**Background**

We fit out shooting ranges, each lane to one customer's site. We need a remote-controlled, lightly armoured target robot that carries a board to and fro along a straight lane, behind a protective bank. Our own fitters set it up, add hit sensors and service it on site.

**Goals**

- Carry an upright board, 1,200 × 1,200 mm, up to 30 mm thick and 15 kg, broadside to the firer. Boards are changed without tools.
- Carry 5 kg of range gear on a tray at standing height, on the side away from the firer. People lean on it: 200 N at the middle of its outer edge.
- Run at 2 m/s, reached within 2 m, for two hours a charge. Recharge within 12 hours.
- Keep a straight heading on compacted gravel, and turn round on a concrete apron.
- Climb and hold on 12 degree ramps.
- Stop within 2 m, on the level, when the radio fails or the stop button is pressed. The button sits 0.6 to 1.7 m above the ground.
- Roll by hand when the power is off.

**Constraints**

- The bank is 550 mm high. Drive, energy store and controllers stay below its top. Splinters and spent fragments reach the body; aimed direct hits on it aren't expected.
- Outdoors in sun, rain and dust, with the board up in wind to 10 m/s.
- At most 1,500 long, 1,050 wide and 1,800 mm high. With the tray off it passes an 800 mm door.
- At most 140 kg without its load.
- The energy store is changed on site with the main cover in place, and no piece lifted out weighs more than 15 kg.
- 60 a year, at a middle price. Ordinary hand tools and spares that we can buy ourselves.

**Design reasoning**

**What the lane asks for**

The mass budget is 112 kg. Adding up the pieces gives nearer 123 kg, so I size the drive for 143 kg with board and tray loaded.

- Ramp: 143 × 9.81 × sin 12° × 0.18 m / 2 = 26 N·m a wheel, and about 31 with rolling drag.
- Start: 2 m/s within 2 m is 1 m/s², or 143 × 1 × 0.18 / 2 = 13 N·m a wheel, plus drag.
- Wind: 0.5 × 1.25 × 10² × 1.2 × 1.44 m² = 108 N on the board, 1.0 m up.
- Leaning: 200 N acts 627 mm from the centre plane.

**1. Two driven wheels and two fixed idlers**

Ground rails would hold the heading, but each site would have to lay and level them. Castors would swing round at every reversal and kick the tail sideways. Two wheels with separate speeds trim the heading, and the fixed idlers track straight.

Turning on the spot skids the idlers. They carry about 500 N (an estimate), so it takes 500 × 0.3 × 1.022 / 0.49 × 0.18 = 56 N·m a wheel. That is a short peak, for hard ground only.

**2. Geared motors with spring brakes**

A 500 W, 48 V motor gives 1.6 N·m, and 4 at peak. Driving the wheel directly, it would fall short of the ramp twentyfold. Through 28:1 at 94% it gives 42 N·m rated and 105 peak. At 3,000 rpm the 360 mm tyre runs at 2.0 m/s.

The 2 N·m brake on each motor holds 56 N·m at the wheel. One rod joins both brake levers; pulling its knob 65 mm frees the wheels.

The gearbox's output bearings carry the wheel, whose middle plane lies 26 mm outside the output flange.

**3. One bored cradle for both gear motors**

A folded trough joins two 5 mm outer plates that hold the gearboxes. Two inner plates straddle the frame rails with 0.5 mm of play a side and are bolted through welded bushes. The 90 mm seats are bored in line after welding, so weld distortion doesn't put them out of line.

The units lie end to end, which sets 572 mm of shell width there. Behind them 472 mm is enough.

**4. Lead batteries, low down**

Four 12 V, 32 Ah blocks hold 1,536 Wh; 80% of that at a mean 500 W lasts 2.5 hours. A lithium pack would be lighter, but this robot needs weight near the ground against the wind, and fitters can buy these blocks anywhere.

Each weighs 9.6 kg and leaves through a 172 × 206 mm hatch. A slotted stop takes up the row's length, and one nut draws down the bar above it.

**5. A channel post at each end of the board**

A single mast would need clamps on the board. Two facing channels let it slide in from above. They are 1,228 mm apart inside, so a 1,200 board keeps at least 6 mm in each, even pushed to one side. The board stands in a folded spine under the deck, which also leads rain into the posts.

The posts are 2 mm S355, 40 × 36 mm. If one takes all the leaning moment, it sees 200 × 627 / 2,860 mm³ = 44 MPa.

**6. Rail and tray that unplug**

The tray hangs on a 25 mm rail between the posts. Two M5 screws release it for the door. With the whole moment on one post:

- elbow: 200 × 556 / 906 mm³ = 123 MPa
- spigot: 200 × 560 / 1,017 mm³ = 110 MPa, and at its screw hole at most 200 × 560 / 640 mm³ = 175

Both are S355. The tray with its gear adds about a quarter to these and to the post's stress, so the highest is 219 of 355 MPa. How the post's 2 mm flange bends round the rail's socket has still to be worked out before release; a load test has to show it. Of the sections worked out, the two S235 tray brackets would be the weakest at 2 mm, so they are 4 mm thick. Leaning gives 100 N × 498 mm / 522 mm³ = 95 MPa each, and the tray with its gear adds 46 N × 246 mm / 522 mm³ = 22. That is 117 against 235, ignoring help from the rim's weld; 2 mm brackets would stand at 234.

**7. A thin shell in two halves**

The shell is 1.5 mm steel, about 21 kg. At 6 mm it would weigh 84 kg and bring the robot to 186 kg, over the limit. So the bank stops bullets, and the shell is meant for splinters.

It splits on the centre plane, because a single cover would have to be lifted over the 1,625 mm posts. No wiring is fixed to the shell.

**8. Electrics meant to fail to a stop**

Controllers, contactor, converter and logic board sit on one steel panel under a gasketed lid. The stop button carries 0.4 A for the contactor and 2 × 1 A for the brakes, so its own contact drops all three. Loss of radio does the same through the board.

Button and antenna stand above the bank. A cut stop lead or a lost radio signal stops the robot. A crushed lead can short and leave the button dead; a second, monitored contact has to be designed in.

Motor leads have keyed plugs, run in clips along the floor's rim and enter through a split frame with their plugs on. A 40 A fuse sits on the last battery pole. Master switch and charging inlet are reached through a window in the rear end.

**Making 60 a year**

- Sheet parts: laser cut and folded, with no tooling. Large blanks are brushed to break their edges.
- Frame: 40 × 30 × 2 tube, sawn and welded in a jig, then powder coated with threads and seats masked.
- Hubs, axles and spigots: turned. Hubs are aluminium; idler axles are C45.
- Rim halves: spun from 2 mm S355 and screwed together round the tyre.
- Wheel caps and crosses: sintered nylon. Box lid: vacuum formed ABS.
- Bought: gear motors, tyres, idler wheels with their bearings, batteries, controllers, switchgear and weld elbows.

**Putting it together**

1. Weld and coat the frame; set rivet nuts and foam strips.
2. Bolt in the cradle, then fit gear motors, hubs and release rod.
3. Screw on spine and posts, then stop button and antenna.
4. Fit wheels, caps and idlers.
5. Fit the electrics, lid and switch panel.
6. Slide in the batteries, clamp them and connect them last.
7. Bring in the shell halves from each side, 13 screws each. Close the hatch; fit knob and plugs.
8. Plug in the rail with its tray.

For service the hatch gives the batteries, and the far shell half gives the electrics. The release knob comes off before the near half does, and the two plugs at the window before the far half.

**Check against the brief**

- Board size and 15 kg: met; the tightest place in the channel is 31 mm, and the spine sees at most 147 N × 1,263 mm / 4 / 4,700 mm³ = 10 of 235 MPa.
- Board change without tools: missed as a safe job, though it needs no tools. The board's lower edge has to be lifted over the 1,625 mm posts, which is work for two people. It could fall on them, so the posts' flanges on the firer's side must end just above the deck and a hand-worked catch hold the board; the catch has to be designed, and the posts' strength worked out anew. The model that follows has neither this change nor the higher underside that abrupt ramps ask for, and both hold up its release.
- Tray, 5 kg and 200 N: standing height is met, 1,046 mm; strength is to be tested; together they bring the brackets to 117 of 235 MPa and a spigot to at most 219 of 355. A tray that gives way drops whoever leans on it, so the brackets are 4 mm thick; at 2 mm they would reach 234 MPa, unless the rim's weld helps.
- 2 m/s within 2 m: met on torque, about 18 of 42 N·m.
- Two hours: 2.5 by calculation; to be tested.
- Recharge: 25.6 Ah at 4 A is 6.4 hours plus the final phase; to be tested.
- Heading on gravel and turning on concrete: to be tested.
- 12 degree ramp: climbing (31 of 42 N·m) and holding (26 of 56) are met on torque; grip on wet gravel is to be tested. Abrupt ramps are missed: with 25 mm of ground clearance the body touches at a sharp foot above about 8 degrees and a sharp crest above about 5. Such ramps need easing until the underside is raised from 25 to 60 mm: a 12 degree crest reaches 511 × tan 6° = 54 mm up between the wheels. Idler seats, tipping, the motor leads' way over the cradle and the release rod, which would then bar the batteries' way in, have to be worked out anew.
- Stop within 2 m: to be tested, once the stop button has its second contact; the brakes give 2 × 56 / 0.18 = 622 N if the tyres grip.
- Button height: met, 788 mm, within 600 to 1,700.
- Rolling by hand: the brakes release without power; the push that the gearboxes need is to be tested.
- Below the bank: met, the deck is at 472 mm of 550.
- Splinters, rain and dust: to be tested. Sun: the heat in the closed electrics box has to be worked out. A direct rifle hit must be expected to pass through the shell. Posts, rail, tray, stop button and antenna stand above the bank and can be shot.
- Wind: met, 108 N·m against about 1,100 N × 0.2 m = 220. It would tip near 14 m/s, so the board comes out before that. Leaning on the laden tray in a 10 m/s wind makes 108 + 200 × 0.43 + 49 × 0.18 = 203 N·m, against 138 kg × 9.81 × 0.2 m = 271 with the board in.
- Size: met, 1,360 × 923 × 1,625 mm of 1,500 × 1,050 × 1,800, and 592 wide with the tray off, for the 800 mm door.
- Mass: met, 112 kg budgeted and 123 counted, of 140.
- Battery change: met on weight, 9.6 kg a block of 15 allowed; reaching the bar and the front block's poles through the hatch is to be tested.
- Tools and spares: met in part. Hand tools do, and motors, tyres, idler wheels, bearings, batteries and switchgear are bought. The idlers are 160 mm nylon wheels with ball bearings, rated for 2 m/s, because turned ones would be workshop parts; rubber ones would grip too hard to turn on concrete. Posts, rail and tray are workshop parts, and changing a shot post means taking off a shell half. A question to the buyer: may a local sheet metal shop make all three to our drawing?
- Hit sensors: no mount, supply or cable entry for them is in the model yet; all three have to be designed.
- Price: not costed; parts and work have to be quoted before release.

design.py (build123d, millimetres) builds the pieces and their assembly, and ends with product, the parts list, where each made piece names the folder of its shop programs. Its other words: bodies: what moves as one, the first standing still; joins: how the copies of a body hold; joints: a tree, each at 0 in the pose drawn; holds_by: the pair that keeps a setting, or hand, or load; stops: copies that meet at the end of a range; loops: pins that close a linkage; rolls: how it runs on the floor; cables: drawn only; order: each copy with the way it comes from, and how far; show: about six seconds of the product at work; along: threaded on before the wire is fixed; carries: the load of its use; yearly: how many are made in a year; spec: the ratings, loads, sizes and flows of such a product; drives: what moves each axis; tools: tool points with their payload. Part 1 of 3:

FILE: design.py
"""Remote-controlled target carrier: two geared drive wheels and two idlers under a folded shell, with channel posts for the board."""

import math

from build123d import *


# ---------------------------------------------------------------- shell
LENGTH = 1300
DECK_Z, SHOULDER_Z, SKIRT_Z = 472, 373, 25
WIDE, NARROW = 286, 236  # half widths over the drive wheels and behind them
SLOPE_RUN = 116
STEP_FROM, STEP_TO = 405, 490
SKIN, SHEET, PLATE = 1.5, 2, 5  # each is bent at an inside radius of its own thickness, unless one is named
EDGE_BREAK, SCREW_HOLE_SPAN = 0.3, 16  # the break on the cut edges of large sheets, and the least span that takes it
SEAM = 0.5  # from the centre plane to each half
SLOT_END, LIP_END, LIP_Y, LIP_DEPTH = 32, 180, 18, 16
NOTCH_Y, NOTCH_Z, NOTCH_LIP = 201, 210, 7
REAR_NOTCH_Y, REAR_NOTCH_Z = 170, 100
ARCH_R, IDLER_ARCH_R = 188, 85
SCREW_PAIR, CAP_HOLE_OFFSET = 11, 6
DECK_SCREW_X, DECK_SCREW_Y = (124, LENGTH / 2, LENGTH - 124), 33
END_SCREW_Z = (116, 293)
WINDOW, WINDOW_AT = (116, 120), (89, 300)  # reaches the switches
CLEAR = {3: 3.4, 4: 4.5, 5: 5.5, 6: 6.6, 8: 9, 10: 11}
HATCH, HATCH_AT, HATCH_LAP = (172, 206), (592, 185), (12, 20)  # the opening to batteries and fuse in the far side
KNOB_HOLE = 18
SHELL_HOLE, SHELL_SLOT = 6.5, 9
END_GAP, STRIP_T = 2, 3  # a foam strip takes up the play between the frame and each end of the shell

# ---------------------------------------------------------------- axes
AXLE_X, TYRE_R = 188, 180
IDLER_X, IDLER_R = 1210, 80
WHEEL_Y, WHEEL_TURN = 245, 5

# ---------------------------------------------------------------- frame
TUBE_W, TUBE_H, TUBE_WALL, TUBE_R = 40, 30, 2, 4
RAIL_Y = 85
RAIL_IN, RAIL_OUT = RAIL_Y - TUBE_W / 2, RAIL_Y + TUBE_W / 2
RAIL_Z, RAIL_TOP = SKIRT_Z + TUBE_H / 2, SKIRT_Z + TUBE_H
RIVET_HEAD = 0.5
RIVET_NUTS = {5: (7, 10, 12), 8: (11, 15, 16)}  # body, head, length
FRAME_END = SKIN + END_GAP
OUTRIGGER_X = (361, 1100)
CROSS_X = (FRAME_END + TUBE_W / 2, *OUTRIGGER_X, LENGTH - FRAME_END - TUBE_W / 2)
OUTRIGGER_L = tuple(half - SKIN - PLATE - RAIL_OUT for half in (WIDE, NARROW))
VENT_D = 5
UPRIGHT_X = FRAME_END + TUBE_H / 2
UPRIGHT_L = DECK_Z - SKIN - PLATE - RAIL_TOP
UPRIGHT_SEAT = TUBE_W / 2 + RIVET_HEAD
SPINE_PLAY = 0.4
SPINE_Y, SPINE_FLANGE, SPINE_DEPTH, SPINE_FORK, SPINE_SCREW_Z = UPRIGHT_SEAT + SPINE_PLAY, 48, 44, 73, 447
SPOUT_W, SPOUT_X, SPOUT_L, SPOUT_FALL = 30, 52, 12, 45
TROUGH_HALF, TROUGH_FRONT, TROUGH_WAIST, TROUGH_REAR = 68, 170, 110, 242  # half its width, and the heights of its walls
TROUGH_WINDOW, WELD_LAND = (90, 100), 5
AXLE_WINDOW, AXLE_WINDOW_Z = (100, 36), 86
HANGER_HALF, HANGER_PLAY, AXLE_BOLT_X = 138, 0.5, 122
BUSH_D, BUSH_WALL, WELD_CHAMFER = 18, 3, 2
BUSH_HOLE = BUSH_D + 0.2
LUG_W, LUG_R = 76, 24
FLOOR_FROM, FLOOR_TO, FLOOR_Y, FLOOR_RIM = AXLE_X + TROUGH_HALF + 1, 640, 138, 27
FLOOR_Z = RAIL_TOP + SHEET
DROP_X, CLIP_X, CLIP_BOSS, CLIP_WALL, HARNESS_Z, HARNESS_D = 295, (360, 605), 10, 1.5, 70, 17
HARNESS_Y = FLOOR_Y + CLIP_BOSS + HARNESS_D / 2

# ---------------------------------------------------------------- posts, hand rail and tray
POST, POST_W, POST_TOP, POST_CORNER = 36, 40, 1625, 15
POST_BEND = 1.5 * SHEET
POST_FOOT, POST_SCREW_Z, POST_WASHER = 100, (125, 385), (24, 8.4, 2)
DOUBLER, DOUBLER_RAMP = (POST - 2 * (SHEET + POST_BEND), 150), 15  # leaves 31 of the channel, for boards to 30
POST_BACK = FRAME_END + TUBE_H + RIVET_HEAD
POST_X = POST_BACK + POST / 2
HANDRAIL_D, HANDRAIL_WALL, HANDRAIL_BEND, HANDRAIL_Y, HANDRAIL_Z, ELBOW_BEVEL = 25, 2.5, 45, 116, 1032, 0.8
SLEEVE_D, SLEEVE_L = 28, 47
SLEEVE_WALL, SPIGOT_L, SPIGOT_PLAY, SPIGOT_PILOT, RAIL_SCREW_AT = 3, 38, 0.2, 3, 15
TRAY_X, TRAY_L, TRAY_W = 930, 520, 505
TRAY_TUBE, TRAY_WALL, TRAY_R = 20, 1.5, 3
TRAY_SEAT = math.radians(37)  # where the rim's corner lies on the hand rail, from its top
TRAY_BACK = HANDRAIL_Y + (HANDRAIL_D / 2 + TRAY_R) * math.sin(TRAY_SEAT) - TRAY_R
TRAY_Z = HANDRAIL_Z + (HANDRAIL_D / 2 + TRAY_R) * math.cos(TRAY_SEAT) - TRAY_R
BRACKET_L, BRACKET_DEPTH, BRACKET_X, BRACKET_T = 220, 30, 140, 4

# ---------------------------------------------------------------- drive wheel; places along the axle count from the centre plane
RIM_SHEET, RIM_BEND = 2, 3
PILOT_D, PILOT_H = 66, 13
RIM_LINE = [(PILOT_D / 2, 0), (87, 0), (99.2, 12), (99.2, 27.3), (110, 28), (116.5, 34)]  # bead seat of a 2.15-8 rim to ETRTO: 202.4 by 54.6
RIM_FACE = WHEEL_Y + RIM_SHEET
STUD_R, STUD_L = 45, 30
RIM_BOLT_R = 76  # close to the well, where the tyre's 2.5 bar part the halves with 7 kN
VALVE_D, VALVE_HOLE, VALVE_FOOT, VALVE_TURN = 8, 8.3, 4.5, 135
VALVE_AT = ((RIM_LINE[1][0] + RIM_LINE[2][0]) / 2, RIM_LINE[2][1] / 2)
VALVE_LEAN = math.degrees(math.atan2(RIM_LINE[2][1], RIM_LINE[2][0] - RIM_LINE[1][0]))
TYRE_HALF, TREAD_BLOCKS, TYRE_RIBS = 38, 72, ((127, 36.1), (153, 37.3))  # radius and half width of each rib on the sidewall
CAP_R, CAP_TOP_R, CAP_LOBES, CAP_WAIST, CAP_WALL = 80, 74, 8, 3, 2.5
CAP_SKIRT, CAP_H, CAP_POCKET_Z, CAP_WELL_D = 22, 36, 21, 24
CAP_POST_D, CAP_MOUTH_D, CAP_FLOOR, CAP_LEDGE, CROSS_SLIT = 24, 16, 4, CAP_H - 10, 3
PEG_D, PEG_L, PEG_R, CROSS_PLAY, BARB, BARB_IN, BARB_OUT = 5, 6, 30, 0.25, 0.85, 22, 35
CROSS_R, CROSS_W, CROSS_T, CROSS_ROOT = 58, 25, 4, 13
DOME_R = (CAP_TOP_R**2 + (CAP_H - CAP_SKIRT) ** 2) / (2 * (CAP_H - CAP_SKIRT))

# ---------------------------------------------------------------- gear motor, hub and brake release
GEAR_D, GEAR_FLANGE_D, GEAR_FLANGE, GEAR_SCREW_R, GEAR_SCREWS, GEAR_NOSE = 90, 124, 10, 54.5, 8, 24
GEAR_SEAT, GEAR_FROM, MOTOR_FROM, BRAKE_FROM, MOTOR_D, BRAKE_D = 189, 148, 68, 26, 86, 82
OUTPUT_D, OUTPUT_L, OUTPUT_SCREW_R, OUTPUT_TAP, DOWEL_D, DOWEL_DEPTH = 63, 16, 25, 11, 6, 6  # ISO 9409-1-50-7-M6
DOWEL_SEAT_D, DOWEL_SHANK, DOWEL_HEAD, DOWEL_LAND, DOWEL_FLANK, DOWEL_TIP, DOWEL_TURN = 4, 8, 5.5, 1.8, 30, 1, 22.5  # the diamond pin that clocks the hub
DOWEL_PRESS, DOWEL_PLAY = 0.02, 0.02  # on the diameter: its shank in the hub, and its lands in the flange
OUTPUT_FACE = GEAR_SEAT + 30
SOCKETS = {"brake": (56, 12), "hall": (88, 12), "motor": (122, 23)}  # place along the axle, and thread
SOCKET_FOOT, SOCKET_TOP, PLUG_AXIS = 49, 58, 72  # above the axle
LEVER_R, LEVER_W, LEVER_T, LEVER_SWING, LEVER_JOURNAL, LEVER_STOP_R, LEVER_STOP_D = 95, 14, 5, 20, 12, 34, 6
LEVER_FROM = BRAKE_FROM - LEVER_T - 0.1
ROD_D, ROD_Y, ROD_TIP, ROD_BEND, ROD_END, ROD_THREAD, ROD_PLAY = 8, -40, 38, 12, LENGTH - 6, 12, 0.5
ROD_X, ROD_Z = AXLE_X - LEVER_R * math.sin(math.radians(LEVER_SWING)), TYRE_R + LEVER_R * math.cos(math.radians(LEVER_SWING))
GUIDE_X, GUIDE_L, GUIDE_H = LENGTH - 27, 34, 24
HUB_D, HUB_FLANGE, HUB_NECK_D, HUB_RECESS, HUB_WEB, HUB_SINK_D = 116, 14, 74, 4, 12, 11
HUB_FACE = WHEEL_Y - RIM_SHEET
SLIDE, LOCATE = 0.06, 0.04  # on the diameter

# ---------------------------------------------------------------- idler
IDLER_FACE, IDLER_W, IDLER_TREAD, IDLER_HUB_D, IDLER_EDGE = 233, 60, 50, 60, 3  # the width is that over the hub
IDLER_POCKET_R, IDLER_POCKET_DEPTH, IDLER_RIBS, IDLER_RIB, POCKET_CORNER = (33, 56), 6, 6, 5, 4.5
STUB_END, STUB_TIP, STUB_THREAD, STUB_FLATS, STUB_FLATS_AT, STUB_FLATS_L = 36, 266, 16, 22, 150, 30
STUB_D, STUB_SEAT_D, FLAT_RUNOUT = 27, 25, 6
BEARING, RELIEF_D, SEAL_RECESS = (20, 28.6, 47, 14), 40, 0.5  # 6204: bore, inner ring, outside, width
NYLON_PRESS = 0.3  # on the diameter, as drawn; the fit is the wheel maker's
IDLER_SPACER_D, IDLER_WASHER = 26, (28, 16.2, 3)

# ---------------------------------------------------------------- electrics
BATTERY, BLOCKS = (77, 267, 170), 4  # 6-EVF-32
POLE_X, POLE_Y, POLE_D, POLE_H, POLE_TAP, BOOT_D, BOOT_H = 20, 115, 12, 4, 9, 18, 9
PAD, PAD_SQUEEZED, BAR_PAD, BAR_PAD_SQUEEZED = (200, 24, 5), 3.5, (290, 30, 8), 5.5
ROW_FROM = AXLE_X + TROUGH_HALF + PAD_SQUEEZED
ROW_TO = ROW_FROM + BLOCKS * BATTERY[0]
BATTERY_TOP = FLOOR_Z + BATTERY[2]
BAR_W, BAR_H, BAR_TONGUE, BAR_ROD_X, BAR_ROD_L, BAR_CLIP_X, BAR_CLIP_Y = 44, 14, (28, 12), 625, 210, (350, 530), 11
BAR_Z = BATTERY_TOP + BAR_PAD_SQUEEZED
STOP_H, STOP_FOOT, STOP_SCREW, STOP_TRAVEL = 32, 38, (22, 45), 8  # slid against the row, whose length varies by as much
STOP_X = ROW_TO + PAD_SQUEEZED
PANEL_FROM, PANEL_TO, PANEL_Y, PANEL_TOP, PANEL_RIM, PANEL_T = 668, 1052, 100, 385, 33, SKIN
LID, LID_AT, LID_FLANGE, LID_H, LID_WALL, LID_DRAFT, LID_CORNER, LID_SCREW_EDGE = (368, 316), (860, 223), 18, 90, 2.2, 3, 12, 8
GASKET_T, STANDOFFS = 4, {3: (4.2, 10), 4: (7.1, 4)}  # body and length; the lid bears on the short ones and squeezes the foam by a third
LID_GAP, LOGIC_Z = STANDOFFS[4][1] - PANEL_T, STANDOFFS[3][1] - PANEL_T
CONTROLLER_AT, UNIT_X = ((833, 128), (833, 210)), 973
CONVERTER_AT, CONTACTOR_AT, BUS_AT, RESISTOR_AT = ((UNIT_X, z) for z in (328, 270, 218, 176))
FOOT, CONTROLLER_HOLES, UNIT_HOLES = 3, (164, 50), 84
CONTROLLER = (150, 76, 40)
CONTROLLER_STUDS = {"B+": (35, -20), "B-": (57, 20)}
CONTROLLER_PLUGS = {"motor": (-38, -20), "hall": (-52, 20), "signal": (-4, -20)}
STUD_H, CONVERTER_H, CONTACTOR_H, BUS_H, RESISTOR_H, FUSE = 8, 28, 52, 16, 16, (24, 44, 26)
CONVERTER_STUDS = {"+": (20, 14), "-": (0, 14), "12V": (-20, -10)}
CONTACTOR_STUDS = {"in": (18, 12), "out": (-18, 12), "tap": (18, -12), "charge": (0, 12), "coil": (-18, -12)}
BUS_STUDS = {f"{pole}{k}": (-26 + 13 * k, y) for pole, y in (("+", -12), ("-", 12)) for k in range(5)}
RESISTOR_STUDS = {"in": (14, 0), "out": (-14, 0)}
POWER_D, CABLE_D = 5, {"motor": 9, "hall": 5, "brake": 4.5, "charge": 2.4, "interlock": 3.5, "stop": 4, "antenna": 3.5}
# Split entry frames, which take leads with their plugs on: place, frame, cut-out, screws, and each lead's hole
MOTOR_ENTRY = ((717, 170), (58, 120), (36, 86), (32, 104), {
    "motor 0": (10, 31.5), "hall 0": (10, 10.5), "brake 0": (-10, 31.5), "motor 1": (10, -31.5), "hall 1": (-10, -10.5), "brake 1": (-10, -31.5), "minus": (-10, 10.5)})
SWITCH_ENTRY = ((975, 118), (98, 58), (65, 36), (83, 32), {"plus": (21, 10), "charge": (21, -10), "interlock": (-21, 10), "stop": (-21, -10), "antenna": (0, -10)})
HARNESS = {"motor": (0, -3.9), "hall": (3, 3.9), "brake": (-3, 3.9)}  # each cable's place in the clips, outward and up
ENTRY_T, GROMMET_HOLE, GROMMET_AT = 17, 12, (80, 290)
BOARD, LOGIC, LOGIC_AT, LOGIC_HOLES, PLUG_ROW = 1.6, (128, 60), (790, 308), (118, 50), 21
LOGIC_PLUGS = {**{plug: (x, PLUG_ROW) for plug, x in (("J10", -44), ("J11", -28), ("J5", -10), ("J6", 9), ("J7", 27), ("J9", 42))},
               **{plug: (x, -PLUG_ROW) for plug, x in (("J4", -36), ("J2", 6), ("J3", 24), ("J1", 42))}}
RECEIVER, RECEIVER_AT = (20, 40, 12), (890, 325)
SWITCH_X, SWITCH_W, SWITCH_H, SWITCH_SCREW_Z = 1256, 132, 140, (262, 338)
SWITCH_HOLE = 22.3  # IEC 60947-5-1
SWITCHES = {"master": (114, 272), "inlet": (58, 272), "fuse": (126, 332), "stop": (52, 332), "antenna": (89, 332)}
MAST_X, MAST_Y, MAST_Z, MAST_ROOF = LENGTH - POST_BACK, (-12, 122), (735, 850), 48  # the bracket behind the rear post
STOP_BOX, STOP_BUTTON_H, STOP_AT, STOP_GLAND, ANTENNA_AT = (68, 68, 52), 37, (42, 788), (16, 34, 20), (MAST_X + 28, 100)
CLINCH = {4: (5.4, 7.9, 2), 5: (6.4, 8.7, 2), 6: (8.7, 11, 4)}  # shank, body, height

LOW = (Align.CENTER, Align.CENTER, Align.MIN)
HIGH = (Align.CENTER, Align.CENTER, Align.MAX)
ENDS = [Location(), Location((LENGTH, 0, 0), (0, 0, 180))]


def polar(r, degrees):
    return r * math.cos(math.radians(degrees)), r * math.sin(math.radians(degrees))


def pairs(across, along):
    return [(a * across / 2, b * along / 2) for a in (-1, 1) for b in (-1, 1)]


def facing(at, normal):
    return Location(Plane(at, z_dir=normal))


def folded(line, t, r=None):
    """The section of a sheet that lies to the left of a line of corners, bent at the inside radius r."""
    r = r or t
    corners = [Vector(p) for p in line]
    ways = [(b - a).normalized() for a, b in zip(corners, corners[1:])]
    lefts = [Vector(-w.Y, w.X) for w in ways]
    mitres = [lefts[0], *((a + b) / (1 + a.dot(b)) for a, b in zip(lefts, lefts[1:])), lefts[-1]]
    back = [p + m * t for p, m in zip(corners, mitres)]
    outside = [a.cross(b).Z > 0 for a, b in zip(ways, ways[1:])]
    with BuildSketch() as section:
        with BuildLine():
            FilletPolyline(corners, radius=[r + t * o for o in outside])
            FilletPolyline(back, radius=[r + t * (not o) for o in outside])
            Line(corners[0], back[0])
            Line(corners[-1], back[-1])
        make_face()
    return section.sketch


def turned(outline):
    """The half section of a round piece, from (radius, z) corners."""
    with BuildSketch(Plane.XZ) as section:
        with BuildLine():
            Polyline(outline, close=True)
        make_face()
    return section.sketch


def box_section(w=TUBE_W, h=TUBE_H, wall=TUBE_WALL, r=TUBE_R):
    with BuildSketch() as section:
        RectangleRounded(w, h, r)
        RectangleRounded(w - 2 * wall, h - 2 * wall, r - wall, mode=Mode.SUBTRACT)
    return section.sketch


def sleeve(outside, bore, length):
    with BuildPart() as part:
        Cylinder(outside / 2, length, align=LOW)
        Hole(bore / 2)
    return part.part


def broken(sheet, size, free=lambda p: True):
    """A sheet with its free cut edges broken; screw holes and the short edges across its thickness stay square."""
    with BuildPart() as part:
        add(sheet)
        normals = {}
        for face in part.faces():
            for edge in face.edges():
                normals.setdefault(edge, []).append(face.normal_at(edge @ 0.5))
        square = [edge for edge, meet in normals.items() if abs(meet[0].dot(meet[-1])) < 0.5]
        if size:
            chamfer([edge for edge in square if edge.bounding_box().diagonal > SCREW_HOLE_SPAN and free(edge @ 0.5)], size)
    return part.part


# ================================================================ shell
FOLD = 2 * SKIN * math.tan(math.atan2(DECK_Z - SHOULDER_Z, SLOPE_RUN) / 2)  # from the deck's corner to the start of its bend
STEP_TURN = math.atan2(WIDE - NARROW, STEP_TO - STEP_FROM)
CAP_SCREW_X = UPRIGHT_X + CAP_HOLE_OFFSET
DECK_SCREWS = [(CAP_SCREW_X, SCREW_PAIR), *((x, DECK_SCREW_Y) for x in DECK_SCREW_X), (LENGTH - CAP_SCREW_X, SCREW_PAIR)]
SKIRT_SCREWS = [(x + dx, half, RAIL_Z - CAP_HOLE_OFFSET) for x, half in zip(OUTRIGGER_X, (WIDE, NARROW)) for dx in (-SCREW_PAIR, SCREW_PAIR)]


HATCH_SCREWS = [(HATCH_AT[0] + x, HATCH_AT[1] + z) for x, z in pairs(HATCH[0] - 32, HATCH[1] + HATCH_LAP[1])]


def skin_blank():
    """Deck, slopes and sides of one shell half, folded from one blank; its screws sit in slots."""
    slot, wide, narrow = LIP_Y + 2 * SKIN, WIDE - SLOPE_RUN - FOLD, NARROW - SLOPE_RUN - FOLD
    with BuildPart() as skin:
        with BuildSketch(Plane.XY.offset(DECK_Z)):
            edge = [(SKIN, SEAM), (SLOT_END, SEAM), (SLOT_END, slot)]
            Polygon(*edge, *((LENGTH - x, y) for x, y in edge[::-1]), (LENGTH - SKIN, narrow), (STEP_TO, narrow), (STEP_FROM, wide), (SKIN, wide), align=None)
        extrude(amount=-SKIN)
        for start, end, half in ((SKIN, STEP_FROM, WIDE), (STEP_TO, LENGTH - SKIN, NARROW)):
            side = folded([(half, SKIRT_Z), (half, SHOULDER_Z), (half - SLOPE_RUN, DECK_Z), (half - SLOPE_RUN - 10, DECK_Z)], SKIN)
            extrude(Plane.YZ.offset(start) * side, end - start, dir=(1, 0, 0))
        lip = folded([(slot + 5, DECK_Z), (LIP_Y, DECK_Z), (LIP_Y, DECK_Z - LIP_DEPTH)], SKIN)
        extrude(Plane.YZ.offset(LIP_END) * lip, LENGTH - 2 * LIP_END, dir=(1, 0, 0))
        with BuildSketch(Plane.XZ.offset(-WIDE)):
            with Locations((AXLE_X, TYRE_R)):
                Circle(ARCH_R)
            with Locations((IDLER_X, IDLER_R)):
                Circle(IDLER_ARCH_R)
            Rectangle(AXLE_X, NOTCH_Z, align=Align.MIN)
            with Locations((IDLER_X, 0)):
                Rectangle(LENGTH - IDLER_X, REAR_NOTCH_Z, align=Align.MIN)
        extrude(amount=WIDE - NARROW + 2 * SKIN, mode=Mode.SUBTRACT)
        with BuildSketch(*(Location((x, y, DECK_Z)) for x, y in DECK_SCREWS), *(Location(p, (-90, 0, 0)) for p in SKIRT_SCREWS)):
            SlotOverall(SHELL_SLOT, SHELL_HOLE)
        extrude(amount=-2 * SKIN, mode=Mode.SUBTRACT)
    return skin.part


def off_the_welds(p):
    """Whether a place on a skin lies clear of its seams with the end panels and the step, which are welded and ground flush."""
    return abs(p.X - LENGTH / 2) < LENGTH / 2 - 2 * SKIN and not (STEP_FROM - SKIN < p.X < STEP_TO + SKIN and abs(p.Y) > SPINE_FLANGE)


def make_far_skin(edge_break=EDGE_BREAK):
    with BuildPart() as skin:
        add(skin_blank())
        with BuildSketch(Plane.XZ.offset(-NARROW)):
            with Locations(HATCH_AT):
                RectangleRounded(*HATCH, 12)
            with Locations(HATCH_SCREWS):
                Circle(CLINCH[5][0] / 2)
        extrude(amount=2 * SKIN, mode=Mode.SUBTRACT)
    return broken(skin.part, edge_break, off_the_welds)


def make_near_skin(edge_break=EDGE_BREAK):
    with BuildPart() as skin:
        add(broken(skin_blank(), edge_break, off_the_welds))
        mirror(about=Plane.XZ, mode=Mode.REPLACE)
    return skin.part


def make_hatch(edge_break=EDGE_BREAK):
    with BuildPart() as hatch:
        with BuildSketch():
            with Locations(HATCH_AT):
                RectangleRounded(HATCH[0] + 2 * HATCH_LAP[0], HATCH[1] + 2 * HATCH_LAP[1], 12)
            with Locations(HATCH_SCREWS):
                Circle(CLEAR[5] / 2, mode=Mode.SUBTRACT)
        extrude(amount=SKIN)
    return broken(hatch.part, edge_break)


def make_far_step(edge_break=EDGE_BREAK):
    """The two slanted facets between the wide and the narrow part; x runs along their fold. Its seams are welded and ground flush."""
    run, rise, root = SLOPE_RUN * math.cos(STEP_TURN), DECK_Z - SHOULDER_Z, 1.15
    width, pitch = math.hypot(STEP_TO - STEP_FROM, WIDE - NARROW), math.atan2(rise, run)
    slope = math.hypot(run, rise)
    bend, top, skew = 2 * SKIN * math.tan(math.pi / 4 - pitch / 2), slope - 0.15, SLOPE_RUN * math.sin(STEP_TURN) / slope
    facet = Plane((0, 0, SHOULDER_Z), x_dir=(1, 0, 0), z_dir=(0, -math.sin(pitch), -math.cos(pitch)))
    with BuildPart() as step:
        section = folded([(0, SKIRT_Z), (0, SHOULDER_Z), (-top * math.cos(pitch), SHOULDER_Z + top * math.sin(pitch))], SKIN)
        extrude(Plane.YZ.offset(root) * section, width - root, dir=(1, 0, 0))
        for x, mode in ((width, Mode.ADD), (root, Mode.SUBTRACT)):
            with BuildSketch(facet):
                Polygon((x, bend), (x + skew * (top - bend), top), (x, top), align=None)
            extrude(amount=SKIN, mode=mode)
    return broken(step.part, edge_break, lambda p: p.Z < SKIRT_Z + SKIN)


def make_near_step(edge_break=EDGE_BREAK):
    with BuildPart() as step:
        add(make_far_step(edge_break))
        mirror(about=Plane.XZ, mode=Mode.REPLACE)
    return step.part


def end_outline(half, notch):
    """notch: the corners round the wheel, from the skirt up."""
    with BuildSketch() as outline:
        Polygon((SEAM, SKIRT_Z), *notch, (half, notch[-1][1]), (half, SHOULDER_Z), (half - SLOPE_RUN, DECK_Z), (SEAM, DECK_Z), align=None)
        fillet([v for v in outline.vertices() if v.X > 1 and v.Y >= SHOULDER_Z - 1], 2 * SKIN)
        with Locations([(SCREW_PAIR, z) for z in END_SCREW_Z]):
            Circle(SHELL_HOLE / 2, mode=Mode.SUBTRACT)
    return outline.sketch


def make_far_front_panel(edge_break=EDGE_BREAK):
    """A short lip, folded inward, stiffens its edge beside the tyre."""
    root, relief = NOTCH_Y - 2 * SKIN, 2 * SKIN
    with BuildPart() as panel:
        notch = [(root, SKIRT_Z), (root, NOTCH_Z - relief), (root - SKIN, NOTCH_Z - relief), (root - SKIN, NOTCH_Z)]
        extrude(end_outline(WIDE, notch), SKIN)
        lip = folded([(root - 5, 0), (NOTCH_Y, 0), (NOTCH_Y, NOTCH_LIP)], SKIN)
        extrude(Plane.XZ.offset(-SKIRT_Z) * lip, NOTCH_Z - relief - SKIRT_Z, dir=(0, 1, 0))
    return broken(panel.part, edge_break)


def make_front_panel(edge_break=EDGE_BREAK):
    with BuildPart() as panel:
        add(make_far_front_panel(edge_break))
        mirror(about=Plane.XY.offset(SKIN / 2), mode=Mode.REPLACE)
    return panel.part


def rear_blank():
    with BuildPart() as panel:
        extrude(end_outline(NARROW, [(REAR_NOTCH_Y, SKIRT_Z), (REAR_NOTCH_Y, REAR_NOTCH_Z)]), SKIN)
        fillet([edge for edge in panel.edges().filter_by(Axis.Z) if abs(edge.center().X - REAR_NOTCH_Y) < 1], 2 * SKIN)
    return panel.part


def make_rear_panel(edge_break=EDGE_BREAK):
    with BuildPart() as panel:
        add(rear_blank())
        with Locations((-ROD_Y, ROD_Z)):
            Hole(KNOB_HOLE / 2)
    return broken(panel.part, edge_break)


def make_window_panel(edge_break=EDGE_BREAK):
    with BuildPart() as panel:
        add(rear_blank())
        with BuildSketch():
            with Locations(WINDOW_AT):
                RectangleRounded(*WINDOW, 10)
        extrude(amount=SKIN, mode=Mode.SUBTRACT)
    return broken(panel.part, edge_break)


def make_seam_strip():
    """Closed-cell EPDM on an upright, at its free thickness; it also closes the seam between the halves."""
    with BuildPart() as strip:
        with BuildSketch():
            Rectangle(TUBE_W, UPRIGHT_L, align=(Align.CENTER, Align.MIN))
            with Locations([(side * SCREW_PAIR, z - RAIL_TOP) for side in (-1, 1) for z in END_SCREW_Z]):
                Circle(RIVET_NUTS[5][1] / 2 + 0.5, mode=Mode.SUBTRACT)
        extrude(amount=STRIP_T)
    return strip.part


# ================================================================ frame
RAIL_L = LENGTH - 2 * FRAME_END
RAIL_HOLES = [AXLE_X + dx - FRAME_END for dx in (-AXLE_BOLT_X, AXLE_BOLT_X)]


def make_frame_rail():
    with BuildPart() as rail:
        extrude(Plane.YZ * box_section(), RAIL_L)
        with Locations([Location((x, 0, 0), (90, 0, 0)) for x in RAIL_HOLES]):
            Hole(BUSH_HOLE / 2)
    return rail.part


def make_rail_bush():
    """Welded through the rail in its chamfers and dressed flush, so that the plates' bolts clamp solid steel."""
    with BuildPart() as bush:
        add(sleeve(BUSH_D, BUSH_D - 2 * BUSH_WALL, TUBE_W))
        chamfer(bush.edges().filter_by(GeomType.CIRCLE).group_by(SortBy.RADIUS)[-1], WELD_CHAMFER)
    return bush.part


def make_cross_member():
    with BuildPart() as member:
        extrude(Plane.YZ * box_section(), RAIL_IN, both=True)
        with Locations((0, 0, -TUBE_H / 2)):
            Hole(VENT_D / 2, 2 * TUBE_WALL)
    return member.part


def make_front_outrigger():
    with BuildPart() as arm:
        extrude(Plane.YZ * box_section(), OUTRIGGER_L[0])
    return arm.part


def make_rear_outrigger():
    with BuildPart() as arm:
        extrude(Plane.YZ * box_section(), OUTRIGGER_L[1])
    return arm.part


def upright_nuts(rear):
    """The rivet nuts of an upright as (thread, place on its face, outward normal); its -x face lies against the shell."""
    nuts = [(5, (-TUBE_H / 2, y, z - RAIL_TOP), (-1, 0, 0)) for z in END_SCREW_Z for y in (-SCREW_PAIR, SCREW_PAIR)]
    nuts += [(8, (TUBE_H / 2, 0, z - RAIL_TOP), (1, 0, 0)) for z in POST_SCREW_Z]
    nuts += [(8, (0, side * TUBE_W / 2, SPINE_SCREW_Z - RAIL_TOP), (0, side, 0)) for side in (-1, 1)]
    return nuts + [(8, (0, -TUBE_W / 2, z - RAIL_TOP), (0, -1, 0)) for z in SWITCH_SCREW_Z if rear]


def make_front_upright(rear=False):
    with BuildPart() as upright:
        extrude(box_section(TUBE_H, TUBE_W), UPRIGHT_L)
        for thread, at, normal in upright_nuts(rear):
            with Locations(Plane(at, z_dir=normal)):
                Hole(RIVET_NUTS[thread][0] / 2, 2 * TUBE_WALL)
    return upright.part


def make_rear_upright():
    return make_front_upright(rear=True)


def make_tube_cap():
    """Closes an outrigger or an upright and takes a pair of shell screws."""
    with BuildPart() as cap:
        with BuildSketch():
            RectangleRounded(TUBE_W, TUBE_H, TUBE_R)
        extrude(amount=PLATE)
        with Locations((-SCREW_PAIR, -CAP_HOLE_OFFSET), (SCREW_PAIR, -CAP_HOLE_OFFSET)):
            Hole(5 / 2)
    return cap.part


def make_spine():
    """A hat section under the slot: the board stands in it, the posts pass through its forked ends, and a spout leads the rain into each post."""
    top, web = DECK_Z - SKIN, SPINE_Y + SHEET
    with BuildPart() as spine:
        line = [(-SPINE_FLANGE, top - SHEET), (-web, top - SHEET), (-web, top - SPINE_DEPTH), (web, top - SPINE_DEPTH), (web, top - SHEET), (SPINE_FLANGE, top - SHEET)]
        extrude(Plane.YZ.offset(FRAME_END) * folded(line, SHEET), RAIL_L, dir=(1, 0, 0))
        with Locations((0, 0, top - SPINE_DEPTH), (LENGTH, 0, top - SPINE_DEPTH)):
            Box(2 * SPINE_FORK, 2 * SPINE_FLANGE, 4 * SHEET, mode=Mode.SUBTRACT)
        knee = Vector(SPOUT_X, top - SPINE_DEPTH)
        spout = Plane.XZ * folded([knee - polar(SPOUT_L, SPOUT_FALL), knee, (SPINE_FORK + 5, knee.Y)], SHEET)
        for end in ENDS:
            extrude(end * spout, SPOUT_W / 2, both=True)
        with Locations([(x, side * DECK_SCREW_Y, top) for x in DECK_SCREW_X for side in (-1, 1)]):
            Hole(CLINCH[5][0] / 2, 2 * SHEET)
        with Locations([Location((x, 0, SPINE_SCREW_Z), (90, 0, 0)) for x in (UPRIGHT_X, LENGTH - UPRIGHT_X)]):
            Hole(CLEAR[8] / 2)
    return spine.part


def make_axle_trough(edge_break=EDGE_BREAK):
    """Lies across the rails between the two axle plates; its rear wall stops the batteries and takes the tongue of their bar."""
    front, rear = AXLE_X - TROUGH_HALF, AXLE_X + TROUGH_HALF
    with BuildPart() as trough:
        line = [(front, TROUGH_FRONT), (front, RAIL_TOP), (rear, RAIL_TOP), (rear, TROUGH_REAR)]
        extrude(Plane.XZ * folded(line, SHEET), GEAR_SEAT, both=True)
        with BuildSketch(Plane.YZ.offset(front)) as waist:
            ear = GEAR_SEAT - 25
            Polygon((-ear, TROUGH_FRONT + 1), (-RAIL_OUT, TROUGH_WAIST), (RAIL_OUT, TROUGH_WAIST), (ear, TROUGH_FRONT + 1), align=None)
            fillet(waist.vertices().group_by(Axis.Y)[0], 20)
        extrude(amount=SHEET, mode=Mode.SUBTRACT)
        with BuildSketch(Plane.XY.offset(RAIL_TOP)):
            with Locations((AXLE_X, 0)):
                RectangleRounded(*TROUGH_WINDOW, 15)
        extrude(amount=SHEET, mode=Mode.SUBTRACT)
        with Locations((rear, 0, BAR_Z + SHEET)):
            Box(2 * SHEET, BAR_TONGUE[0] + 2, SHEET + 1, align=HIGH, mode=Mode.SUBTRACT)
    return broken(trough.part, edge_break)


GEAR_HOLES = [polar(GEAR_SCREW_R, 360 * (k + 0.5) / GEAR_SCREWS) for k in range(GEAR_SCREWS)]


def make_outer_axle_plate(bore=GEAR_D):
    """About the axle. The two are welded to the trough on one mandrel, and then bored in line for the gear motors' pilots."""
    half, foot, top = TROUGH_HALF + WELD_LAND, RAIL_TOP - WELD_LAND - TYRE_R, TROUGH_REAR + WELD_LAND - TYRE_R
    with BuildPart() as plate:
        with BuildSketch() as outline:
            Polygon((-half, foot), (half, foot), (half, top), (-half, top), align=None)
            fillet(outline.vertices(), 6)
            with Locations((0, AXLE_WINDOW_Z - TYRE_R)):
                RectangleRounded(*AXLE_WINDOW, 12, mode=Mode.SUBTRACT)
        extrude(amount=PLATE)
        Hole(bore / 2)
        with Locations(GEAR_HOLES):
            Hole(CLEAR[6] / 2)
    return plate.part


def make_inner_axle_plate():
    """About the axle. Welded under the trough, the two straddle the rails, which square the axle to the frame, and are bolted to them."""
    foot, top = SKIRT_Z - TYRE_R, RAIL_TOP - TYRE_R
    with BuildPart() as plate:
        with BuildSketch() as outline:
            Polygon((-HANGER_HALF, foot), (HANGER_HALF, foot), (HANGER_HALF, top - 1), (TROUGH_HALF, top - 1), (TROUGH_HALF - 5, top), (5 - TROUGH_HALF, top),
                    (-TROUGH_HALF, top - 1), (-HANGER_HALF, top - 1), align=None)
            fillet([v for v in outline.vertices() if abs(v.X) > HANGER_HALF - 1], 10)
            with Locations((-AXLE_BOLT_X, RAIL_Z - TYRE_R), (AXLE_BOLT_X, RAIL_Z - TYRE_R)):
                Circle(CLEAR[10] / 2, mode=Mode.SUBTRACT)
        extrude(amount=PLATE)
    return plate.part


def make_outer_lug(bore=STUB_SEAT_D):
    """About the idler's axle; welded to the side of a rail."""
    foot = SKIRT_Z + 7 - IDLER_R
    with BuildPart() as lug:
        with BuildSketch() as outline:
            Polygon((-LUG_W / 2, foot), (LUG_W / 2, foot), (LUG_R, LUG_R), (-LUG_R, LUG_R), align=None)
            fillet(outline.vertices().group_by(Axis.Y)[-1], 18)
            fillet(outline.vertices().group_by(Axis.Y)[0], 4)
        extrude(amount=PLATE)
        Hole(bore / 2)
    return lug.part


def make_inner_lug():
    return make_outer_lug(STUB_THREAD + 0.3)


STOP_SCREWS = [(STOP_X + STOP_SCREW[0], side * STOP_SCREW[1]) for side in (-1, 1)]
CLIP_STUDS = [Location((x, side * (FLOOR_Y - SHEET), HARNESS_Z), (-side * 90, 0, 0)) for side in (-1, 1) for x in CLIP_X]


def make_floor(edge_break=EDGE_BREAK):
    with BuildPart() as floor:
        line = [(-FLOOR_Y, RAIL_TOP + FLOOR_RIM), (-FLOOR_Y, RAIL_TOP), (FLOOR_Y, RAIL_TOP), (FLOOR_Y, RAIL_TOP + FLOOR_RIM)]
        extrude(Plane.YZ.offset(FLOOR_FROM) * folded(line, SHEET), FLOOR_TO - FLOOR_FROM, dir=(1, 0, 0))
        with Locations((BAR_ROD_X, 0, FLOOR_Z)):
            Hole(RIVET_NUTS[8][0] / 2)
        with Locations([(x, y, FLOOR_Z) for x, y in STOP_SCREWS]):
            Hole(CLINCH[6][0] / 2)
        with Locations(CLIP_STUDS):
            Hole(4 / 2)
    return broken(floor.part, edge_break)


def spread(at, spots):
    """Places on the equipment panel, as x and z, from places about a unit."""
    return [(at[0] + x, at[1] - y) for x, y in spots]


ENTRIES = (MOTOR_ENTRY, SWITCH_ENTRY)
UNIT_SCREWS = [spot for at in CONTROLLER_AT for spot in spread(at, pairs(*CONTROLLER_HOLES))]
UNIT_SCREWS += [(x + side * UNIT_HOLES / 2, z) for x, z in (CONVERTER_AT, CONTACTOR_AT, BUS_AT, RESISTOR_AT) for side in (-1, 1)]
ENTRY_SCREWS = [spot for at, _, _, screws, _ in ENTRIES for spot in spread(at, pairs(*screws))]
LID_HOLES = [(a * (LID[0] / 2 - LID_SCREW_EDGE), b * (LID[1] / 2 - LID_SCREW_EDGE)) for a in (-1, 0, 1) for b in (-1, 0, 1) if a or b]
LID_SCREWS, LOGIC_SCREWS = spread(LID_AT, LID_HOLES), spread(LOGIC_AT, pairs(*LOGIC_HOLES))
GROMMETS = [facing((x, *GROMMET_AT), (1, 0, 0)) for x in (PANEL_FROM + PANEL_T / 2, PANEL_TO - PANEL_T / 2)]


def make_equipment_panel():
    """Stands on the far rail; with its lid it is the sealed box of all the electrics, and their heat sink."""
    with BuildPart() as panel:
        line = [(PANEL_TO, PANEL_Y - PANEL_RIM), (PANEL_TO, PANEL_Y), (PANEL_FROM, PANEL_Y), (PANEL_FROM, PANEL_Y - PANEL_RIM)]
        extrude(Plane.XY.offset(RAIL_TOP) * folded(line, PANEL_T), PANEL_TOP - RAIL_TOP, dir=(0, 0, 1))
        with BuildSketch(Plane.XZ.offset(-PANEL_Y)):
            for spots, d in ((UNIT_SCREWS + ENTRY_SCREWS, CLINCH[4][0]), (LID_SCREWS, STANDOFFS[4][0]), (LOGIC_SCREWS, STANDOFFS[3][0])):
                with Locations(spots):
                    Circle(d / 2)
            for at, _, opening, _, _ in ENTRIES:
                with Locations(at):
                    RectangleRounded(*opening, 2)
        extrude(amount=PANEL_T, mode=Mode.SUBTRACT)
        with Locations(GROMMETS[0]):
            Hole(GROMMET_HOLE / 2)
    return panel.part


def make_battery_stop():
    """An angle behind the row of batteries, on slots."""
    with BuildPart() as stop:
        extrude(Plane.XZ * folded([(0, STOP_H), (0, 0), (STOP_FOOT, 0)], SHEET), PAD[0] / 2, both=True)
        with BuildSketch():
            with Locations([(x - STOP_X, y) for x, y in STOP_SCREWS]):
                SlotCenterToCenter(2 * STOP_TRAVEL, CLEAR[6])
        extrude(amount=SHEET, mode=Mode.SUBTRACT)
    return stop.part


BAR_STUDS = [(x, BAR_CLIP_Y) for x in BAR_CLIP_X]


def make_battery_bar():
    """Its tongue hooks into the trough, and one nut draws it down."""
    start, (width, length) = FLOOR_FROM + 1, BAR_TONGUE
    with BuildPart() as bar:
        line = [(-BAR_W / 2, BAR_H), (-BAR_W / 2, 0), (BAR_W / 2, 0), (BAR_W / 2, BAR_H)]
        extrude(Plane.YZ.offset(start) * folded(line, SHEET), BAR_ROD_X + 14 - start, dir=(1, 0, 0))
        with BuildSketch():
            with Locations((start, 0)):
                RectangleRounded(2 * length, width, 4)
        extrude(amount=SHEET)
        with BuildSketch():
            with Locations((BAR_ROD_X, 0)):
                SlotCenterToCenter(4, CLEAR[8])
            with Locations(BAR_STUDS):
                Circle(4 / 2)
        extrude(amount=SHEET, mode=Mode.SUBTRACT)
    return bar.part


def make_battery_pad(size=PAD):
    """Closed-cell EPDM, at its free thickness."""
    with BuildPart() as pad:
        with BuildSketch():
            RectangleRounded(*size[:2], 2)
        extrude(amount=size[2])
    return pad.part


def make_bar_pad():
    return make_battery_pad(BAR_PAD)


def make_switch_panel():
    """Stands back from the shell's window, out of the line of fire."""
    with BuildPart() as panel:
        back = SWITCH_X - SHEET
        line = [(back + 20, UPRIGHT_SEAT + SWITCH_W), (back, UPRIGHT_SEAT + SWITCH_W), (back, UPRIGHT_SEAT), (LENGTH - FRAME_END - 1, UPRIGHT_SEAT)]
        extrude(Plane.XY.offset(WINDOW_AT[1]) * folded(line, SHEET), SWITCH_H / 2, both=True)
        with Locations([Location((SWITCH_X, y, z), (0, 90, 0)) for y, z in SWITCHES.values()]):
            Hole(SWITCH_HOLE / 2, 2 * SHEET)
        with Locations([Location((LENGTH - UPRIGHT_X, UPRIGHT_SEAT, z), (90, 0, 0)) for z in SWITCH_SCREW_Z]):
            Hole(CLEAR[8] / 2, 2 * SHEET)
    return panel.part


def make_rod_guide():
    """About the release rod, x toward the upright that it is welded to; the rod goes in from the side."""
    reach = -ROD_Y - TUBE_W / 2
    with BuildPart() as guide:
        with BuildSketch() as outline:
            with Locations((reach, 0)):
                Rectangle(GUIDE_L, GUIDE_H, align=(Align.MAX, Align.CENTER))
            fillet(outline.vertices().group_by(Axis.X)[0], 4)
            with Locations((-GUIDE_L / 2, 0)):
                SlotCenterToCenter(GUIDE_L, ROD_D + ROD_PLAY, mode=Mode.SUBTRACT)
        extrude(amount=SHEET)
    return guide.part


# ================================================================ posts, hand rail and tray
def make_post(edge_break=EDGE_BREAK):
    """A channel that opens toward the other post: the target board slides down in the two."""
    height = POST_TOP - POST_FOOT
    with BuildPart() as post:
        extrude(folded([(POST, POST_W / 2), (0, POST_W / 2), (0, -POST_W / 2), (POST, -POST_W / 2)], SHEET, POST_BEND), height, dir=(0, 0, 1))
        fillet(post.edges().filter_by(Axis.Y).group_by(Axis.Z)[-1].group_by(Axis.X)[-1], POST_CORNER)
        with Locations([Location((0, 0, z - POST_FOOT), (0, 90, 0)) for z in POST_SCREW_Z]):
            Hole(CLEAR[8] / 2)
    return broken(post.part, edge_break)


def doubler_blank():
    with BuildPart() as blank:
        Box(*DOUBLER, PLATE, align=LOW)
    return blank.part


def make_post_doubler():
    """Backs the post's flange where the hand rail and the tray hang on it; the board rides over its ramps."""
    with BuildPart() as doubler:
        add(doubler_blank())
        for end in (-1, 1):
            lean, rise = polar(1, 90 - DOUBLER_RAMP)
            split(bisect_by=Plane((0, end * DOUBLER[1] / 2, 0), z_dir=(0, -end * lean, -rise)))
    return doubler.part


HANDRAIL_L, ELBOW_Y = LENGTH - 2 * (POST_X + HANDRAIL_BEND), HANDRAIL_Y - HANDRAIL_BEND
SLEEVE_MOUTH, SLEEVE_BORE = POST_W / 2 + SLEEVE_L, SLEEVE_D - 2 * SLEEVE_WALL
SPIGOT_R, SPIGOT_COLLAR, ELBOW_BORE = (SLEEVE_BORE - SPIGOT_PLAY) / 2, ELBOW_Y - SLEEVE_MOUTH, HANDRAIL_D / 2 - HANDRAIL_WALL
# The turned outlines, as (radius, z), each from the smaller end to the largest diameter.
SPIGOT_PLUG = [(SPIGOT_R - 1, -SPIGOT_L), (SPIGOT_R, 1 - SPIGOT_L), (SPIGOT_R, 0), (HANDRAIL_D / 2, 0)]
SPIGOT_WELD = [(ELBOW_BORE - 0.8, SPIGOT_COLLAR + SPIGOT_PILOT), (ELBOW_BORE - 0.3, SPIGOT_COLLAR + SPIGOT_PILOT - 0.5), (ELBOW_BORE - 0.3, SPIGOT_COLLAR), (HANDRAIL_D / 2, SPIGOT_COLLAR)]


def make_hand_rail():
    return sleeve(HANDRAIL_D, 2 * ELBOW_BORE, HANDRAIL_L)


def make_rail_elbow():
    """A weld elbow about its centre of bend, with bevelled ends."""
    with BuildPart() as elbow:
        with BuildSketch(Plane.XZ):
            with Locations((HANDRAIL_BEND, 0)):
                Circle(HANDRAIL_D / 2)
                Circle(ELBOW_BORE, mode=Mode.SUBTRACT)
        revolve(axis=Axis.Z, revolution_arc=90)
        chamfer([edge for edge in elbow.edges().filter_by(GeomType.CIRCLE) if abs(edge.radius - HANDRAIL_D / 2) < 0.01], ELBOW_BEVEL)
    return elbow.part


def make_rail_spigot():
    """Welded into an elbow, it plugs into the post's sleeve: with two screws out, rail and tray come off the posts."""
    with BuildPart() as spigot:
        revolve(turned([(0, -SPIGOT_L), *SPIGOT_PLUG, *SPIGOT_WELD[::-1], (0, SPIGOT_WELD[0][1])]), Axis.Z)
        with Locations(Location((0, 0, -RAIL_SCREW_AT), (90, 0, 0))):
            Hole(5 / 2)
    return spigot.part


def make_rail_sleeve():
    with BuildPart() as socket:
        add(sleeve(SLEEVE_D, SLEEVE_BORE, SLEEVE_L))
        with Locations(Location((0, -SLEEVE_D / 2, SLEEVE_L - RAIL_SCREW_AT), (90, 0, 0))):
            Hole(CLEAR[5] / 2, 2 * SLEEVE_WALL)
    return socket.part


STOP_BOX_SCREWS = [(STOP_AT[0], STOP_AT[1] + side * UNIT_HOLES / 2) for side in (-1, 1)]


def make_stop_bracket():
    """Welded to the back of the rear post: it holds the stop button at hand height, and the antenna upright, clear of the shell."""
    (near, far), (foot, top) = MAST_Y, MAST_Z
    with BuildPart() as bracket:
        section = folded([(MAST_X + MAST_ROOF, top), (MAST_X, top), (MAST_X, foot)], SHEET)
        extrude(Plane.XZ.offset(-near) * section, far - near, dir=(0, 1, 0))
        with BuildSketch(Plane.YZ.offset(MAST_X)):
            Polygon((STOP_AT[0] + 20, foot), (far, foot), (far, top - 30), align=None)
            with Locations(STOP_BOX_SCREWS):
                Circle(CLINCH[4][0] / 2)
        extrude(amount=SHEET, mode=Mode.SUBTRACT)
        with Locations((*ANTENNA_AT, top)):
            Hole(SWITCH_HOLE / 2, 2 * SHEET)
    return bracket.part


def make_tray_front(length=TRAY_L):
    """A mitred side of the tray's rim; +y is inward."""
    with BuildPart() as rim:
        extrude(Plane.YZ * box_section(TRAY_TUBE, TRAY_TUBE, TRAY_WALL, TRAY_R), length / 2, both=True)
        for end in (-1, 1):
            split(bisect_by=Plane((end * (length - TRAY_TUBE) / 2, 0, 0), z_dir=(-end, -1, 0)))
    return rim.part


def make_tray_side():
    return make_tray_front(TRAY_W)


def make_tray_panel():
    with BuildPart() as panel:
        with BuildSketch():
            RectangleRounded(TRAY_L - 2 * TRAY_TUBE, TRAY_W - 2 * TRAY_TUBE, 2)
        extrude(amount=SKIN)
    return panel.part


def make_tray_bracket():
    """About the hand rail, x outward: it cradles the rail and reaches under the rim and the panel."""
    rim, top = TRAY_BACK - HANDRAIL_Y + TRAY_TUBE, TRAY_Z - HANDRAIL_Z
    with BuildPart() as bracket:
        with BuildSketch():
            Polygon((0, top - BRACKET_DEPTH), (rim, top - BRACKET_DEPTH), (BRACKET_L, top - 5), (BRACKET_L, top + TRAY_R), (rim + 1, top + TRAY_R), (rim + 1, top),
                    (HANDRAIL_D / 2 + 2, top), (0, top - 2 - HANDRAIL_D / 2), align=None)
            Circle(HANDRAIL_D / 2, mode=Mode.SUBTRACT)
        extrude(amount=BRACKET_T)
    return bracket.part

# ================================================================ gear motor, hub and brake release
STUDS = [polar(STUD_R, 90 * k) for k in range(4)]
RIM_BOLTS = [polar(RIM_BOLT_R, 60 * k) for k in range(6)]
DOWEL_AT, *OUTPUT_HOLES = [polar(OUTPUT_SCREW_R, 45 * k + DOWEL_TURN) for k in range(8)]
OUTPUT_FROM, OUTPUT_COLLAR = OUTPUT_FACE - OUTPUT_L, (OUTPUT_D + 8, 4)
LEVER_STOP_TURN = LEVER_SWING + math.degrees(math.asin((LEVER_W + LEVER_STOP_D) / 2 / LEVER_STOP_R))
HUB_BACK, HUB_SEAT, CAP_FROM = OUTPUT_FACE - HUB_RECESS, OUTPUT_FACE + HUB_WEB, HUB_FACE + PILOT_H
HUB_OUTBOARD = [(PILOT_D / 2 - 1.1, CAP_FROM), (PILOT_D / 2 - 0.1, CAP_FROM - 1), (PILOT_D / 2 - 0.1, HUB_FACE), (HUB_D / 2 - 1, HUB_FACE), (HUB_D / 2, HUB_FACE - 1)]
HUB_INBOARD = [(HUB_NECK_D / 2 - 0.5, HUB_BACK), (HUB_NECK_D / 2, HUB_BACK + 0.5), (HUB_NECK_D / 2, HUB_FACE - HUB_FLANGE), (HUB_D / 2 - 1, HUB_FACE - HUB_FLANGE), (HUB_D / 2, HUB_FACE - HUB_FLANGE + 1)]
HUB_SOCKET = [(OUTPUT_D / 2 + 0.5, HUB_BACK), (OUTPUT_D / 2, HUB_BACK + 0.5), (OUTPUT_D / 2, OUTPUT_FACE)]
CAP_TAP = (7.5, 9)  # depth of the thread and of its drill


def drill_point(d):
    return d / 2 / math.tan(math.radians(70))


def blind_thread(d, pitch, depths):
    """A tapped hole that runs down from z = 0, with its drill's point."""
    thread, drill = depths
    core = (d - pitch) / 2
    with BuildPart() as hole:
        revolve(turned([(0, 0), (d / 2, 0), (d / 2, -thread), (core, -thread), (core, -drill), (0, -drill - drill_point(d - pitch))]), Axis.Z)
    return hole.part


def on_socket(name):
    return Location((0, 0, SOCKETS[name][0]), (-90, 0, 0))


def socket(name):
    """A flanged socket on top of the motor or the brake."""
    d = SOCKETS[name][1]
    with BuildPart() as part:
        with Locations(on_socket(name)):
            Box(d + 4, d + 4, SOCKET_FOOT, align=LOW)
            Cylinder(d / 2, SOCKET_TOP, align=LOW)
    return part.part


def make_gearbox():
    """Its output bearings carry the wheel."""
    r, pilot, flange, nose, (collar, width) = GEAR_D / 2, (GEAR_D - LOCATE) / 2, GEAR_FLANGE_D / 2, GEAR_SEAT + GEAR_NOSE, OUTPUT_COLLAR
    bore, floor = (OUTPUT_D + SLIDE) / 2, OUTPUT_FROM - width - 0.05
    with BuildPart() as gearbox:
        revolve(turned([(0, GEAR_FROM), (r - 1, GEAR_FROM), (r, GEAR_FROM + 1), (r, GEAR_SEAT - GEAR_FLANGE), (flange, GEAR_SEAT - GEAR_FLANGE), (flange, GEAR_SEAT), (pilot, GEAR_SEAT),
                        (pilot, GEAR_SEAT + 9), (r - 1, GEAR_SEAT + 11), (r - 1, nose - 1), (r - 2, nose), (bore, nose), (bore, OUTPUT_FROM + 0.05), (collar / 2 + 0.5, OUTPUT_FROM + 0.05),
                        (collar / 2 + 0.5, floor), (0, floor)]), Axis.Z)
        with Locations([(x, y, GEAR_SEAT) for x, y in GEAR_HOLES]):
            Hole(6 / 2)
    return gearbox.part


def make_output_flange():
    r, (collar, width) = (OUTPUT_D - LOCATE) / 2, OUTPUT_COLLAR
    with BuildPart() as flange:
        revolve(turned([(0, OUTPUT_FROM - width), (collar / 2, OUTPUT_FROM - width), (collar / 2, OUTPUT_FROM), (r, OUTPUT_FROM), (r, OUTPUT_FACE - 0.5), (r - 0.5, OUTPUT_FACE), (0, OUTPUT_FACE)]), Axis.Z)
        with Locations((0, 0, OUTPUT_FACE)):
            with Locations(OUTPUT_HOLES):
                Hole(6 / 2, OUTPUT_TAP)
            with Locations(DOWEL_AT):
                Hole(DOWEL_D / 2, DOWEL_DEPTH)
    return flange.part


def make_motor():
    with BuildPart() as motor:
        with Locations((0, 0, MOTOR_FROM)):
            Cylinder(MOTOR_D / 2, GEAR_FROM - MOTOR_FROM, align=LOW)
        chamfer(motor.edges().filter_by(GeomType.CIRCLE), 1)
        add([socket("hall"), socket("motor")])
    return motor.part


def make_brake_body():
    """On the motor's tail, with the journal and the two stops of its release lever."""
    r, journal, head = BRAKE_D / 2, (LEVER_JOURNAL - SLIDE) / 2, LEVER_FROM - 0.1
    with BuildPart() as body:
        revolve(turned([(0, head - 3), (10, head - 3), (10, head), (journal, head), (journal, BRAKE_FROM), (r - 2, BRAKE_FROM), (r, BRAKE_FROM + 2), (r, MOTOR_FROM), (0, MOTOR_FROM)]), Axis.Z)
        with Locations([(*polar(LEVER_STOP_R, 90 + side * LEVER_STOP_TURN), BRAKE_FROM) for side in (-1, 1)]):
            Cylinder(LEVER_STOP_D / 2, LEVER_T, align=HIGH)
        add(socket("brake"))
    return body.part


def make_brake_lever():
    """Lifts the armature on ball ramps, and stays at either end by their detents."""
    with BuildPart() as lever:
        with BuildSketch():
            Circle(LEVER_JOURNAL + 3)
            Rectangle(LEVER_W, LEVER_R, align=(Align.CENTER, Align.MIN))
            Circle(LEVER_JOURNAL / 2, mode=Mode.SUBTRACT)
            with Locations((0, LEVER_R)):
                Circle(ROD_D + 1)
                Circle((ROD_D + ROD_PLAY) / 2, mode=Mode.SUBTRACT)
        extrude(amount=LEVER_T)
    return lever.part


PLUG_ARM = {12: 30, 23: 38}


def angled_plug(d):
    """Keyed, with a coupling nut; about its socket, with the outlet along x."""
    with BuildPart() as plug:
        with Locations((0, 0, SOCKET_FOOT + 1)):
            Cylinder(d / 2 + 1.5, PLUG_AXIS - SOCKET_FOOT + d / 2 + 1, align=LOW)
        fillet(plug.edges().sort_by(Axis.Z)[-1], 1.5)
        with Locations(Location((0, 0, PLUG_AXIS), (0, 90, 0))):
            Cylinder(d / 2 - 1, PLUG_ARM[d], align=LOW)
        Cylinder(d / 2, SOCKET_TOP, align=LOW, mode=Mode.SUBTRACT)
    return plug.part


def make_wheel_hub():
    """Centred on the gearbox's flange and clocked by its dowel; it carries the wheel's pilot and studs."""
    with BuildPart() as hub:
        revolve(turned([(0, CAP_FROM), *HUB_OUTBOARD, *HUB_INBOARD[::-1], *HUB_SOCKET, (0, OUTPUT_FACE)]), Axis.Z)
        with Locations((0, 0, CAP_FROM)):
            add(blind_thread(5, 0.8, CAP_TAP), mode=Mode.SUBTRACT)
            with Locations(OUTPUT_HOLES):
                CounterBoreHole(CLEAR[6] / 2, HUB_SINK_D / 2, CAP_FROM - HUB_SEAT, CAP_FROM - HUB_BACK)
            with Locations(DOWEL_AT):
                CounterBoreHole(DOWEL_SEAT_D / 2, HUB_SINK_D / 2, CAP_FROM - HUB_SEAT, CAP_FROM - HUB_BACK)
            with Locations(STUDS):
                Hole(10 / 2)
    return hub.part


def make_hub_dowel():
    """A diamond pin, about the shoulder that seats on the hub. Its head bears only on two lands along y, so it clocks the hub and leaves the centring to the pilot."""
    shank, head = (DOWEL_SEAT_D + DOWEL_PRESS) / 2, (DOWEL_D - DOWEL_PLAY) / 2
    land = Vector(DOWEL_LAND / 2, math.sqrt(head**2 - (DOWEL_LAND / 2) ** 2))
    slope = math.tan(math.radians(DOWEL_FLANK))
    waist = land.X + land.Y * slope
    with BuildPart() as dowel:
        revolve(turned([(0, -DOWEL_HEAD), (head - DOWEL_TIP, -DOWEL_HEAD), (head, DOWEL_TIP - DOWEL_HEAD), (head, 0), (shank, 0), (shank, DOWEL_SHANK - 0.6), (shank - 0.6, DOWEL_SHANK), (0, DOWEL_SHANK)]), Axis.Z)
        with BuildSketch():
            Circle(DOWEL_D)
            Polygon((waist, 0), (0, waist / slope), (-waist, 0), (0, -waist / slope), align=None, mode=Mode.SUBTRACT)
        extrude(amount=-DOWEL_HEAD, mode=Mode.SUBTRACT)
    return dowel.part


def make_release_rod():
    """Its short leg passes through both brake levers; pulled 65 at the rear, it frees the wheels."""
    with BuildPart() as rod:
        with BuildLine():
            FilletPolyline((0, ROD_TIP), (0, ROD_Y), (ROD_END - ROD_X, ROD_Y), radius=ROD_BEND)
        with BuildSketch(Plane.XZ.offset(-ROD_TIP)):
            Circle(ROD_D / 2)
        sweep()
    return rod.part


def make_release_knob():
    """About the end of the rod."""
    with BuildPart() as knob:
        revolve(turned([(ROD_D / 2, 0), (ROD_D / 2, -ROD_THREAD), (5, -ROD_THREAD), (7, 6 - ROD_THREAD), (7, 26), (16, 31), (16, 37), (11, 41), (0, 42), (0, 0)]), Axis.Z)
    return knob.part
